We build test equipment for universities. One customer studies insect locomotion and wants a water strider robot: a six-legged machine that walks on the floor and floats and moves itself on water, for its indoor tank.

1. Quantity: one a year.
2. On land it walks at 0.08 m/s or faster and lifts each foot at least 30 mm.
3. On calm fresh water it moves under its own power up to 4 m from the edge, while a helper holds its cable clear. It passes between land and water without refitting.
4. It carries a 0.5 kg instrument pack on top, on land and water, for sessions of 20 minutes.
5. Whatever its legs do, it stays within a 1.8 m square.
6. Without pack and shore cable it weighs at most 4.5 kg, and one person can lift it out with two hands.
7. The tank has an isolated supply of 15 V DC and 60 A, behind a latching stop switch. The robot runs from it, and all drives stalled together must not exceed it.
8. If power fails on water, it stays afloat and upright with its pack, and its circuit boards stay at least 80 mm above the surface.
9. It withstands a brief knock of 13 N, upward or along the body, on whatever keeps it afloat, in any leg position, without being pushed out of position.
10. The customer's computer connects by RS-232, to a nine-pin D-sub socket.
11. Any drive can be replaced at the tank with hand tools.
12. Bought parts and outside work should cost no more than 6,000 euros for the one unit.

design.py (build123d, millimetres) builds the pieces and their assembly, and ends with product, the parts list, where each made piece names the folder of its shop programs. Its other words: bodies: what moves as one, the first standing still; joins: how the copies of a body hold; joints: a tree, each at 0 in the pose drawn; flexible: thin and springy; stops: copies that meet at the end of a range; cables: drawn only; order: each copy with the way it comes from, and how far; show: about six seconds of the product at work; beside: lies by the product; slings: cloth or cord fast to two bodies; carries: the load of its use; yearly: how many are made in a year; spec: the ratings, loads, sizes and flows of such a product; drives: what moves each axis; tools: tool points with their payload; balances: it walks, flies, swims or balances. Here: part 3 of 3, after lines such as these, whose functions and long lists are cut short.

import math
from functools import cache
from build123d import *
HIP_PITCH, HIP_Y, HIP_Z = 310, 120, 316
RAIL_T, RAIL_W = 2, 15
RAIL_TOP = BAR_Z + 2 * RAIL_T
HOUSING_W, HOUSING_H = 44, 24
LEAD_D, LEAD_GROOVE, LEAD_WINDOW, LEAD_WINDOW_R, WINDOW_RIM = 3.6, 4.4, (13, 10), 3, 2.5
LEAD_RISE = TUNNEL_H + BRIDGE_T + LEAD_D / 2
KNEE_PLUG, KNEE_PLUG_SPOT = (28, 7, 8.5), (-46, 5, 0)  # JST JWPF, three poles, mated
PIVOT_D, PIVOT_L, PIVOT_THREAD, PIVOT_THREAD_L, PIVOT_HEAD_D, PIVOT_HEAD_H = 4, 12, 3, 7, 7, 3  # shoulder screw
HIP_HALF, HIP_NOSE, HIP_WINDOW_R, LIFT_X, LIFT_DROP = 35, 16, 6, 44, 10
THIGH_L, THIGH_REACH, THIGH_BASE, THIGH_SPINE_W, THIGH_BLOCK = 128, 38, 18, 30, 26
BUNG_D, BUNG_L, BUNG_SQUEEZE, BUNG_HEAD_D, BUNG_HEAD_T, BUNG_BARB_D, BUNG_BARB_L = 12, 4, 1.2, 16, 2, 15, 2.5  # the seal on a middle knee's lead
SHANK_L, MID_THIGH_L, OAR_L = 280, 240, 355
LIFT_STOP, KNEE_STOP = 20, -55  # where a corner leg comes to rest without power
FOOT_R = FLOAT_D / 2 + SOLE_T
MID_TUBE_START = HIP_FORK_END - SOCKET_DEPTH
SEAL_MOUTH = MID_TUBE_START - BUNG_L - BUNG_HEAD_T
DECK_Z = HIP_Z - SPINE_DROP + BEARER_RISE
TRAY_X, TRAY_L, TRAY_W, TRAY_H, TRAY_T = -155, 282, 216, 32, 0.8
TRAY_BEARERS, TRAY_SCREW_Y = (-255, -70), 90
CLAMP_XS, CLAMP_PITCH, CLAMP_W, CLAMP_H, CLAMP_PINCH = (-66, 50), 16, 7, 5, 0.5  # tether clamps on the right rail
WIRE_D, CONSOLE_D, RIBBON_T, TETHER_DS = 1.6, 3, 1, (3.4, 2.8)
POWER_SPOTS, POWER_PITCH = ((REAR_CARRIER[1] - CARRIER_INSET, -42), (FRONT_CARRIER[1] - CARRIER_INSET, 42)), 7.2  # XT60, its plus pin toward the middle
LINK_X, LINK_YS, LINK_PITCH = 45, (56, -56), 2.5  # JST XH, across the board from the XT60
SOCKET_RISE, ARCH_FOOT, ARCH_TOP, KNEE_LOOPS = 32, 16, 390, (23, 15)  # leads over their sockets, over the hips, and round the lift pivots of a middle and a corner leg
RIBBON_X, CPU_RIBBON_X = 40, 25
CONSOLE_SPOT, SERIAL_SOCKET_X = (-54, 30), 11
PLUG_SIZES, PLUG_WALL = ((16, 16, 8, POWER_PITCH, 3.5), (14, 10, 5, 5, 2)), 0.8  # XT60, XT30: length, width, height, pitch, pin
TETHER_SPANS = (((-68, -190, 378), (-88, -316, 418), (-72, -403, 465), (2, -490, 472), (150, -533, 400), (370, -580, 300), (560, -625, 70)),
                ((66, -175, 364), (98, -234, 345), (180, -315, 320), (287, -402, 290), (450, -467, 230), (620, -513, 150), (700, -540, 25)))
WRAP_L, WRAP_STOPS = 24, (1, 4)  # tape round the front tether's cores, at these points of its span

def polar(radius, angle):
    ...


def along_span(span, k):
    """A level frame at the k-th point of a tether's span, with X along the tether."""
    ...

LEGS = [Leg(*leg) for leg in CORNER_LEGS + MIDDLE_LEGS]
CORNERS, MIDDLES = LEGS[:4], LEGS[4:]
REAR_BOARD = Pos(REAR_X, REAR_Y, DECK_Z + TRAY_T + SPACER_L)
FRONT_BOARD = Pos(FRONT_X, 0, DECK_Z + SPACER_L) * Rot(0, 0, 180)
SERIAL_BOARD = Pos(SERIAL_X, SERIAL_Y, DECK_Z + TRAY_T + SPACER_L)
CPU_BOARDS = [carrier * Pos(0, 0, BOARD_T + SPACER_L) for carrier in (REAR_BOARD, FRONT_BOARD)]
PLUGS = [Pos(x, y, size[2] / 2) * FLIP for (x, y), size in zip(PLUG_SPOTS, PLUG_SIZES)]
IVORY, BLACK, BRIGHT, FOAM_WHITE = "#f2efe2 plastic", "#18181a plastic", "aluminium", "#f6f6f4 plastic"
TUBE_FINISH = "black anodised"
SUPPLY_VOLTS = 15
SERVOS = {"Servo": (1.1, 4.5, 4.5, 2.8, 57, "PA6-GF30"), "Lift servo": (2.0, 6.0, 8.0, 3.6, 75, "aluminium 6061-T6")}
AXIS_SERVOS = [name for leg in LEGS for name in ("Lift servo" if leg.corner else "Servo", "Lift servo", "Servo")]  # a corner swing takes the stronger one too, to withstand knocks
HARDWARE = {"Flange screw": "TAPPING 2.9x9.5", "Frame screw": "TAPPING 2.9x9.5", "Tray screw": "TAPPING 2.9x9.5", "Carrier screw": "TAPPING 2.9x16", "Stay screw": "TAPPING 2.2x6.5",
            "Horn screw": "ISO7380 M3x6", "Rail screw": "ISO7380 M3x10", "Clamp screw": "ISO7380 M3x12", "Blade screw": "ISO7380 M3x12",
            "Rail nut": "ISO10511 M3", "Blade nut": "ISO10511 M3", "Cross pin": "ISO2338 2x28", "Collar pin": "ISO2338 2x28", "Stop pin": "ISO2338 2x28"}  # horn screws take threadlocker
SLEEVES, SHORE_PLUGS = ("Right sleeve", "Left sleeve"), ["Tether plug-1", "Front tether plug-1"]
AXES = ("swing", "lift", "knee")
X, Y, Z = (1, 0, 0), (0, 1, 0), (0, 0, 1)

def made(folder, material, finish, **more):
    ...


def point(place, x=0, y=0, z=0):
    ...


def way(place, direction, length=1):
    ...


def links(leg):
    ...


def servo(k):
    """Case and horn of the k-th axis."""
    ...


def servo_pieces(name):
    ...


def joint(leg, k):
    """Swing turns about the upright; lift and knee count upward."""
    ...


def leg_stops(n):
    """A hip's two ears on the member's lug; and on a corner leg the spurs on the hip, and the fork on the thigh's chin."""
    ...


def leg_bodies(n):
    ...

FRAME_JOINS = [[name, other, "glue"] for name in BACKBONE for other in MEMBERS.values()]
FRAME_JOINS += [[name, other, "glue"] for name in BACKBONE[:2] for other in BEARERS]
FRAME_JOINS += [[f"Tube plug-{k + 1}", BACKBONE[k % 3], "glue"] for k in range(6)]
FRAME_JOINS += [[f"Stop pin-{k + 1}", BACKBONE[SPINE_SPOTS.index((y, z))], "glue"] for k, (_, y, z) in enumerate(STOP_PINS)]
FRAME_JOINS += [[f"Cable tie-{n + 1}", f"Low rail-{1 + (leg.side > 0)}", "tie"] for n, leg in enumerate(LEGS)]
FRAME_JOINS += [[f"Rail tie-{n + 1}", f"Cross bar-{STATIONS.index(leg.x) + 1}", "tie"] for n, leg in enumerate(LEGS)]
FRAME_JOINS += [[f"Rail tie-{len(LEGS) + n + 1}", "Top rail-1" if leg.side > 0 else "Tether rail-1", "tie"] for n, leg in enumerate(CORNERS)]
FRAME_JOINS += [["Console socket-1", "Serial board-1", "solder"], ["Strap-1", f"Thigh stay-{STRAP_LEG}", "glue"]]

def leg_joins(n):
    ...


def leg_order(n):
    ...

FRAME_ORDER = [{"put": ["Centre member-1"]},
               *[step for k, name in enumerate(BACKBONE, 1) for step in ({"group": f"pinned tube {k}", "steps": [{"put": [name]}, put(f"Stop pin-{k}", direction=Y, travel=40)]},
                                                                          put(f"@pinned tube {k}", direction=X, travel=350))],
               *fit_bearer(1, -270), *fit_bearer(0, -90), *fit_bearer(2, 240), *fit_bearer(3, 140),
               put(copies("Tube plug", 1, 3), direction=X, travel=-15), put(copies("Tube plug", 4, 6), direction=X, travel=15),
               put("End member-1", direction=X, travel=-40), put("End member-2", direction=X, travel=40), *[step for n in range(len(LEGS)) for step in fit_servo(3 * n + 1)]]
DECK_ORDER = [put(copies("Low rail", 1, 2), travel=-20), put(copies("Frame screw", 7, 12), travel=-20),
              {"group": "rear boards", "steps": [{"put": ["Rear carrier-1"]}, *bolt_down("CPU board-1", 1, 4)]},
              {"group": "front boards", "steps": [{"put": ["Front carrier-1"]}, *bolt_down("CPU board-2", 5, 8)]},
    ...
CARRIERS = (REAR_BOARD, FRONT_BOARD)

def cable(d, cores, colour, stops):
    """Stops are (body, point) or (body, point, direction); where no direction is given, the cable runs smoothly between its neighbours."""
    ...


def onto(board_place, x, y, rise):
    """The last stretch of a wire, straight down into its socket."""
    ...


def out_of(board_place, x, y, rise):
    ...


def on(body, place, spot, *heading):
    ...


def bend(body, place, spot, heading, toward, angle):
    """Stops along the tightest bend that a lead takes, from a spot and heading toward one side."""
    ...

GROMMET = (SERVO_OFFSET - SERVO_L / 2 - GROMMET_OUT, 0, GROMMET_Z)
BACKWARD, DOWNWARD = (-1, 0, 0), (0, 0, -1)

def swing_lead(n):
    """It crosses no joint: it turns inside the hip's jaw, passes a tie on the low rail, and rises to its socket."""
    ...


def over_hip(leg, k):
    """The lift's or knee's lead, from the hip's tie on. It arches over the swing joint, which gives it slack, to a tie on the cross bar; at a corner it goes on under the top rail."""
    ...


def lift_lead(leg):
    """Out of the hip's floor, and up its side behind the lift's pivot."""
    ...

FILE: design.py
def knee_leads(leg):
    """Along the thigh to its tie, and in a loose loop round the back of the lift's pivot to the hip's tie. A middle knee has a short lead to its plug, and a long one on from there."""
    _, hip, thigh, _ = links(leg)
    lane, loop = -HOUSING_W / 2 - LEAD_RISE, KNEE_LOOPS[leg.corner]
    if leg.corner:
        short, stops = [], bend(thigh, leg.knee, GROMMET, BACKWARD, (0, -0.1, -1), 90)
        stops += [*bend(thigh, Location(), stops[-1][1], stops[-1][2], way(leg.thigh, BACKWARD), 90)[1:], on(thigh, leg.thigh, (78, 6, lane - 3)), on(thigh, leg.thigh_tie, (-13, 0, LEAD_RISE), X)]
    else:
        plug = leg.knee * Pos(KNEE_PLUG_SPOT)
        short = [cable(LEAD_D, 3, "black", [on(thigh, leg.knee, GROMMET, BACKWARD), on(thigh, leg.knee, (-22, 2.5, -5.5), (-1, 0.8, 1.7)), on(thigh, plug, (KNEE_PLUG[0] / 2, 0, 0), BACKWARD)])]
        stops = [on(thigh, plug, (-KNEE_PLUG[0] / 2, 0, 0), BACKWARD)]  # the waves in the tube let the plug be drawn up to the hatch
        stops += [on(thigh, leg.thigh, (x, y, 0), BACKWARD) for x, y in ((164, 9), (136, -9), (108, 9), (82, 4))]
        stops += [on(thigh, leg.thigh, (MID_TUBE_START + BUNG_BARB_L, 0, 0), BACKWARD), *bend(thigh, leg.thigh, (SEAL_MOUTH, 0, 0), BACKWARD, DOWNWARD, 90)]
        stops += bend(thigh, Location(), stops[-1][1] + Vector(way(leg.thigh, DOWNWARD, 2.5)), stops[-1][2], way(leg.thigh_tie, X), 80)
    stops += [on(thigh, leg.thigh_tie, (0, 0, LEAD_RISE), X), on(thigh, leg.thigh, (0, loop, lane - 1), BACKWARD), on(hip, leg.hip, (LIFT_X - loop, lane - 2, -LIFT_DROP), Z)]
    return [*short, cable(LEAD_D, 3, "black", stops + over_hip(leg, 2))]


def board_wires():
    wires = [cable(RIBBON_T, 34, "grey", out_of(cpu, CPU_RIBBON_X, 0, 11) + [("frame", point(cpu, (CPU_RIBBON_X + RIBBON_X) / 2, 0, 20))] + onto(carrier, RIBBON_X, 0, 20))
             for cpu, carrier in zip(CPU_BOARDS, CARRIERS)]
    for k, colour in enumerate(("yellow", "white", "green", "red")):
        x = (k - 1.5) * LINK_PITCH
        arch = [("frame", (0, 72 - 4 * k, 388 - 4 * k)), ("frame", (75, 68 - 4 * k, 384 - 4 * k))]
        wires.append(cable(WIRE_D, 1, colour, out_of(REAR_BOARD, LINK_X + x, LINK_YS[0], 20) + arch + onto(FRONT_BOARD, LINK_X - x, LINK_YS[1], 20)))
    start, end = point(SERIAL_BOARD, SERIAL_SOCKET_X, 0, 28), point(REAR_BOARD, *CONSOLE_SPOT, 28)
    return wires + [cable(CONSOLE_D, 4, "black", out_of(SERIAL_BOARD, SERIAL_SOCKET_X, 0, 13) + [("frame", (start + end) / 2)] + onto(REAR_BOARD, *CONSOLE_SPOT, 13))]


def tethers():
    """Two cores from each carrier's XT60, under a clamp on the rail, and away to a plug for the shore supply. Red ends on its plug's flat side, which is plus."""
    cores = []
    for carrier, (x, y), clamp_x, d, span, plug, (_, _, _, pitch, _) in zip(CARRIERS, POWER_SPOTS, CLAMP_XS, TETHER_DS, TETHER_SPANS, PLUGS, PLUG_SIZES):
        for pole, colour in ((1, "red"), (-1, "black")):
            stops = out_of(carrier, x, y - pole * math.copysign(POWER_PITCH / 2, y), 22)
            lane, z = -pole * d / 2, RAIL_TOP + (d - CLAMP_PINCH) / 2
            stops += [("frame", ((clamp_x + 3 * stops[0][1].X) / 4 + lane, stops[0][1].Y - 26, z + 14 + lane))]
            stops += [("frame", (clamp_x + lane, -HIP_Y + s * RAIL_W / 2, z), (0, -1, 0)) for s in (1, -1)]
            stops += [on("frame", along_span(span, k), (end * WRAP_L / 2, lane, 0), X) for k in range(len(span)) for end in (-1, 1)]
            cores.append(cable(d, 1, colour, stops + [("frame", point(plug, 0, pole * pitch / 2), X)]))
    return cores



def pose(leg, forward, lift, knee):
    """Joint values from the leg's own angles: forward of square to the body, up from level, and from straight."""
    angles = {"swing": -leg.side * forward, "lift": lift, "knee": knee}
    return {f"{leg.name} {axis}": round(angle - leg.angles[axis], 1) for axis, angle in angles.items()}


def oars(seconds, *angles):
    return {"move": {name: value for leg in MIDDLES for name, value in pose(leg, *angles).items()}, "seconds": seconds}


def foot_at(leg, ahead, out, below):
    """The pose that puts a foot ahead of its hip and out from it, with its sole below the lift axis."""
    upper, lower, sole = (THIGH_L, SHANK_L, FOOT_R) if leg.corner else (MID_THIGH_L, OAR_L, TIP_HEEL)
    run, drop = math.hypot(ahead, out) - LIFT_X, below - sole
    bend = math.acos((run ** 2 + drop ** 2 - upper ** 2 - lower ** 2) / (2 * upper * lower))
    lift = math.atan2(lower * math.sin(bend), upper + lower * math.cos(bend)) - math.atan2(drop, run)
    return pose(leg, *map(math.degrees, (math.atan2(ahead, out), lift, -bend)))


def foothold(n, phase):
    """Ahead and out of a walking foot. Tripods move on straight lines: as phase goes from 0 to 1 the first goes forward by a stride, and the second back."""
    ahead, out = CORNER_FOOT if LEGS[n].corner else MIDDLE_FOOT
    return ahead * LEGS[n].x / HIP_PITCH + STRIDE * (phase - 0.5) * (1 if n in TRIPODS[0] else -1), out


def spread(n):
    """Ahead and out of a float on water: swung as drawn, with the thigh lying on its stop."""
    run, rise = polar(THIGH_L, LIFT_STOP)
    reach = LIFT_X + run + math.sqrt(SHANK_L ** 2 - (FLOAT_HEIGHT + rise - FOOT_R) ** 2)
    return polar(reach, 90 + LEGS[n].side * LEGS[n].angles["swing"])


def stance(seconds, height, feet, raised=(), rise=0):
    """The body at a height over the given footholds, with some of the feet raised."""
    move = {name: value for n, spot in feet.items() for name, value in foot_at(LEGS[n], *spot, height - rise * (n in raised)).items()}
    return {"move": move, "seconds": seconds, "steady": True}


def step_in(pair):
    """Two floats, one diagonally across from the other, step from where they floated to where they walk."""
    halfway = {n: [(a + b) / 2 for a, b in zip(spread(n), foothold(n, 0))] for n in pair}
    return [stance(0.25, LOW_HEIGHT, halfway, pair, SHUFFLE_RISE), stance(0.25, LOW_HEIGHT, {n: foothold(n, 0) for n in pair})]


def step(k):
    """Tripod k swings forward through the air while the other pushes back."""
    parts = [(j + 1) / STEP_PARTS for j in range(STEP_PARTS)]
    return [stance(STEP_SECONDS / STEP_PARTS, WALK_HEIGHT, {n: foothold(n, abs(k - t)) for n in range(len(LEGS))}, TRIPODS[k], STEP_RISE * math.sin(math.pi * t)) for t in parts]


# With the payload aboard: afloat, the corner thighs lie on their stops, so that their lifts are idle, and a knee holds 0.6 N m. Splayed as drawn, a lift holds 2.3, and 1.95 without it.
TRIPODS, CORNER_FOOT, MIDDLE_FOOT, TIP_HEEL = ((0, 2, 5), (1, 3, 4)), (46, 126), (0, 216), 2
FLOAT_HEIGHT, LOW_HEIGHT, WALK_HEIGHT = HIP_Z - LIFT_DROP, 336, 360  # of the lift axes over the soles
STRIDE, STEP_RISE, SHUFFLE_RISE, STEP_PARTS, STEP_SECONDS = 80, 35, 20, 4, 0.8
OAR_FEET = {n: foothold(n, 0) for n in (4, 5)}
FLOAT_FEET = {n: spread(n) for n in range(len(CORNERS))}
SETTLE = {"move": {**stance(0, FLOAT_HEIGHT, FLOAT_FEET)["move"], **oars(0, 32, -25, 35)["move"]}, "seconds": 0.5}
STROKE = [oars(0.3, 32, -50, 35), {**oars(0.8, -32, -50, 35), "steady": True}, oars(0.3, -32, -25, 35)]
STAND_UP = [oars(0.8, 0, 16, -100), stance(0.3, FLOAT_HEIGHT, OAR_FEET, OAR_FEET, SHUFFLE_RISE), stance(0.3, LOW_HEIGHT, {**FLOAT_FEET, **OAR_FEET}),
            *step_in((0, 3)), *step_in((1, 2)), stance(0.3, WALK_HEIGHT, {n: foothold(n, 0) for n in range(len(LEGS))})]
SHOW = [SETTLE, *STROKE, *STAND_UP, *step(0), *step(1)]

product = {
    "name": "Amphibious water strider robot",
    "yearly": 1,
    "pieces": {
        **{name: made(name.lower().replace(" ", "_"), "PA12", IVORY) for name in ("Centre member", "End member", "Tray bearer", "Board bearer", "Rear clamp", "Front clamp", "Hip block", "Thigh", "Knee fork", "Hip fork", "Knee housing", "Root collar", "Tip collar")},
        **{name: made(name.lower().replace(" ", "_"), "aluminium 6061-T6", TUBE_FINISH) for name in ("Spine tube", "Keel tube", "Shank tube", "Thigh tube", "Oar tube")},
        **{name: made(name.lower().replace(" ", "_"), "aluminium 6061-T6", BRIGHT) for name in ("Cross bar", "Top rail", "Tether rail")},
        "Low rail": made("low_rail", "aluminium 6063-T6", BRIGHT),
        "Float insert": made("float_insert", "PA12", BLACK),
        "Float sole": made("float_sole", "PA12", FOAM_WHITE),
        "Tube plug": made("tube_plug", "PA12", BLACK),
        "Thigh stay": made("thigh_stay", "ABS", "#f4f4f2 plastic"),
        "Blade": made("blade", "ABS", "#dedccf plastic"),
        "Tray": made("tray", "ABS", "#a9cfe0 plastic"),
        "Pivot bush": made("pivot_bush", "acetal (POM)", "white plastic"),
        "Spacer": made("spacer", "acetal (POM)", "white plastic"),
        "Rear carrier": made("rear_carrier", "FR4", "#c0802c plastic"),
        "Front carrier": made("front_carrier", "FR4", "#c0802c plastic"),
        "CPU board": made("cpu_board", "FR4", "#2f8a58 plastic"),
        "Serial board": made("serial_board", "FR4", "#2f8a58 plastic"),
        **{piece: entry for name in SERVOS for piece, entry in servo_pieces(name).items()},
        **{name: {"bought": size, "material": "stainless steel 304", "finish": "stainless steel"} for name, size in HARDWARE.items()},
        "Pivot screw": {"bought": "shoulder screw 4 x 12, M3 x 7", "material": "stainless steel 304", "finish": "stainless steel", "grams": 2.3,
                        "threads": [{"male": True, "d": PIVOT_THREAD, "pitch": 0.5, "from": [0, 0, -PIVOT_L], "to": [0, 0, -PIVOT_L - PIVOT_THREAD_L]}]},
        **{name: {"bought": size, "material": "PA6", "finish": "white plastic"} for name, size in (("Post screw", "ISO7380 M3x16"), ("Post nut", "ISO4032 M3"))},
        "Pivot insert": {"bought": "INSERT M3x8", "material": "brass C360", "finish": "brass"},
        "Float": {"bought": "expanded polystyrene net float 150 with moulded 28.5 hole, 22 kg/m3", "finish": FOAM_WHITE, "material": "PS", "grams": 37},
        "Lead seal": {"bought": "split silicone cable bung with barb, for a 12 hole and 3.6 cable", "finish": "black rubber", "material": "silicone"},
        "Neck seal": {"bought": "butyl sealing tape 8 x 0.5", "finish": "#d5dde2 rubber", "material": "rubber"},
        "Foot tip": {"bought": "rubber ferrule for 25 mm tube", "finish": "black rubber", "material": "rubber", "grams": 14},
        **{name: {"bought": "polyethylene zip bag 200 x 300", "finish": "clear", "material": "LDPE", "grams": 4, "flexible": True}
           for name in SLEEVES},  # a corner is snipped for the oar; the 100 mm of folds that let the knee bend aren't drawn
        "Tape": {"bought": "waterproof cloth tape 25 mm", "finish": "#d5dde2 plastic", "material": "fabric", "grams": 0.4, "flexible": True},
        **{name: {"bought": "cable tie 2.5 x 100", "finish": "white plastic", "material": "PA6", "grams": 0.2} for name in ("Cable tie", "Rail tie", "Hip tie", "Thigh tie")},
        "Knee plug": {"bought": "JST JWPF sealed plug and socket, 3 poles, 3 A", "finish": "white plastic", "material": "PBT-GF30", "grams": 1.5},
        "Tether wrap": {"bought": "PVC insulating tape 24 mm", "finish": "#efe4c4 plastic", "material": "PVC", "grams": 0.3, "flexible": True},
        "Console socket": {"bought": "DE-9 right-angle socket", "finish": "#8a8a88 paint", "material": "PBT-GF30", "grams": 7},
        "Tether plug": {"bought": "XT60 plug 60 A", "finish": "#e0c860 plastic", "material": "PA6", "grams": 4},
        "Front tether plug": {"bought": "XT30 plug 30 A", "finish": "#e0c860 plastic", "material": "PA6", "grams": 1},
        "Band": {"bought": "rubber band 3 x 1", "finish": "#c8783c plastic", "material": "rubber", "grams": 0.3},
        "Strap": {"bought": "self-adhesive hook-and-loop tie 18 mm", "finish": "white plastic", "material": "fabric", "grams": 1, "flexible": True},
    },
    "bodies": {"frame": ["Centre member-1"], **{name: members for n, leg in enumerate(LEGS) for name, members in zip(links(leg)[1:], leg_bodies(n))}},
    "joins": [*FRAME_JOINS, *[join for n in range(len(LEGS)) for join in leg_joins(n)]],
    # Each range is free with the others as drawn, but for the right oar's last degree forward; in other poses the controller keeps the legs off each other and the low rails.
    "joints": [joint(leg, k) for leg in LEGS for k in range(3)],
    "stops": [stop for n in range(len(LEGS)) for stop in leg_stops(n)],
    "drives": [{"joint": f"{leg.name} {axis}", "by": servo(3 * n + k + 1), "rated": SERVOS[AXIS_SERVOS[3 * n + k]][0], "peak": SERVOS[AXIS_SERVOS[3 * n + k]][1], "speed": 250, "brake": False}
               for n, leg in enumerate(LEGS) for k, axis in enumerate(AXES)],

    "slings": [[f"{name}-1", *links(leg)[2:]] for name, leg in zip(SLEEVES, MIDDLES)],  # the bags fold between thigh and oar but carry nothing
    "tools": [{"on": "Tray-1", "at": [TRAY_BEARERS[0], 0, DECK_Z + TRAY_T], "payload_kg": 0.5},
              *[{"on": f"Foot tip-{m}", "at": list(point(leg.lower, OAR_L)), "payload_kg": 0} for m, leg in enumerate(MIDDLES, 1)]],
    "carries": [{"on": ["Tray-1"], "newtons": 5}],
    "balances": True,
    "beside": SHORE_PLUGS,
    # Supply: 15 V from a 60 A isolated supply on shore, behind its latching stop switch, which cuts every drive.
    # Afloat, the corner legs then rest on their lift and knee stops; wherever the swings drift between theirs, it tilts 4 degrees at most and the boards stay 100 mm over the water.
    # Rear tether: 2 x 4 mm2, 30 A slow shore fuse, to the XT60 of the rear carrier; it feeds the 12 servos of the rear and middle legs (38 A with all stalled, for 3 s, which drops 2.5 V).
    # Front tether: 2 x 2.5 mm2, 20 A slow shore fuse, to the XT60 of the front carrier; it feeds the 6 servos of the front legs (20 A with all stalled, which drops 2.1 V).
    # Their cores are fine strands of copper-clad aluminium in thin TPE, 60 g a metre in all; held clear of the water they pull with 0.5, 1.0 and 1.6 N at 2, 3 and 4 m.
    # Each servo holds its own bridge, position sensor and cut-outs, has no brake, and takes 15 V, ground and pulses by one lead of 3 x 0.34 mm2, which drops 0.4 V at most.
    # Each lead ends in a keyed 6.5 A Nano-Fit plug, and has a fuse of its own on the carrier: 4 A for a lift or a corner swing, else 3 A. A suppressor diode on each carrier takes what braking servos feed back.
    # Logic: 5 V, 0.5 A, from a fused converter on each carrier, by the 34-way ribbon to the 3.3 V regulator of the CPU board; the ribbon also brings the pulses back.
    # Four link wires join the two CPUs, through 1 k in the signals and 100 ohms in the grounds, which keeps servo current out of them.
    # The serial board takes 3.3 V and the rear CPU's console by a four-core lead.
    # A helper holds the tethers up: the rear one rises behind the right thigh, and crosses the oar above all that the gaits reach. They are 5 m long and drawn short, and the plugs on the boards aren't drawn
    "cables": [*[lead for n, leg in enumerate(LEGS) for lead in (swing_lead(n), lift_lead(leg), *knee_leads(leg))], *board_wires(), *tethers()],
    "order": [*FRAME_ORDER, *[step for n in range(len(LEGS)) for step in leg_order(n)], *DECK_ORDER],
    "show": SHOW,
    "spec": {"grams": 3000, "volts": SUPPLY_VOLTS,
             "loads": [{"on": "Float-3", "newtons": 13, "way": Z}, {"on": "Float-1", "newtons": 13, "way": X}, {"on": "Blade-1", "newtons": 4, "way": X},
                       {"on": "Top rail-1", "newtons": 20, "way": Z}, {"joint": "middle right lift", "newton_metres": SERVOS["Lift servo"][1]}]},  # carry it by both top rails: one alone would bend
}
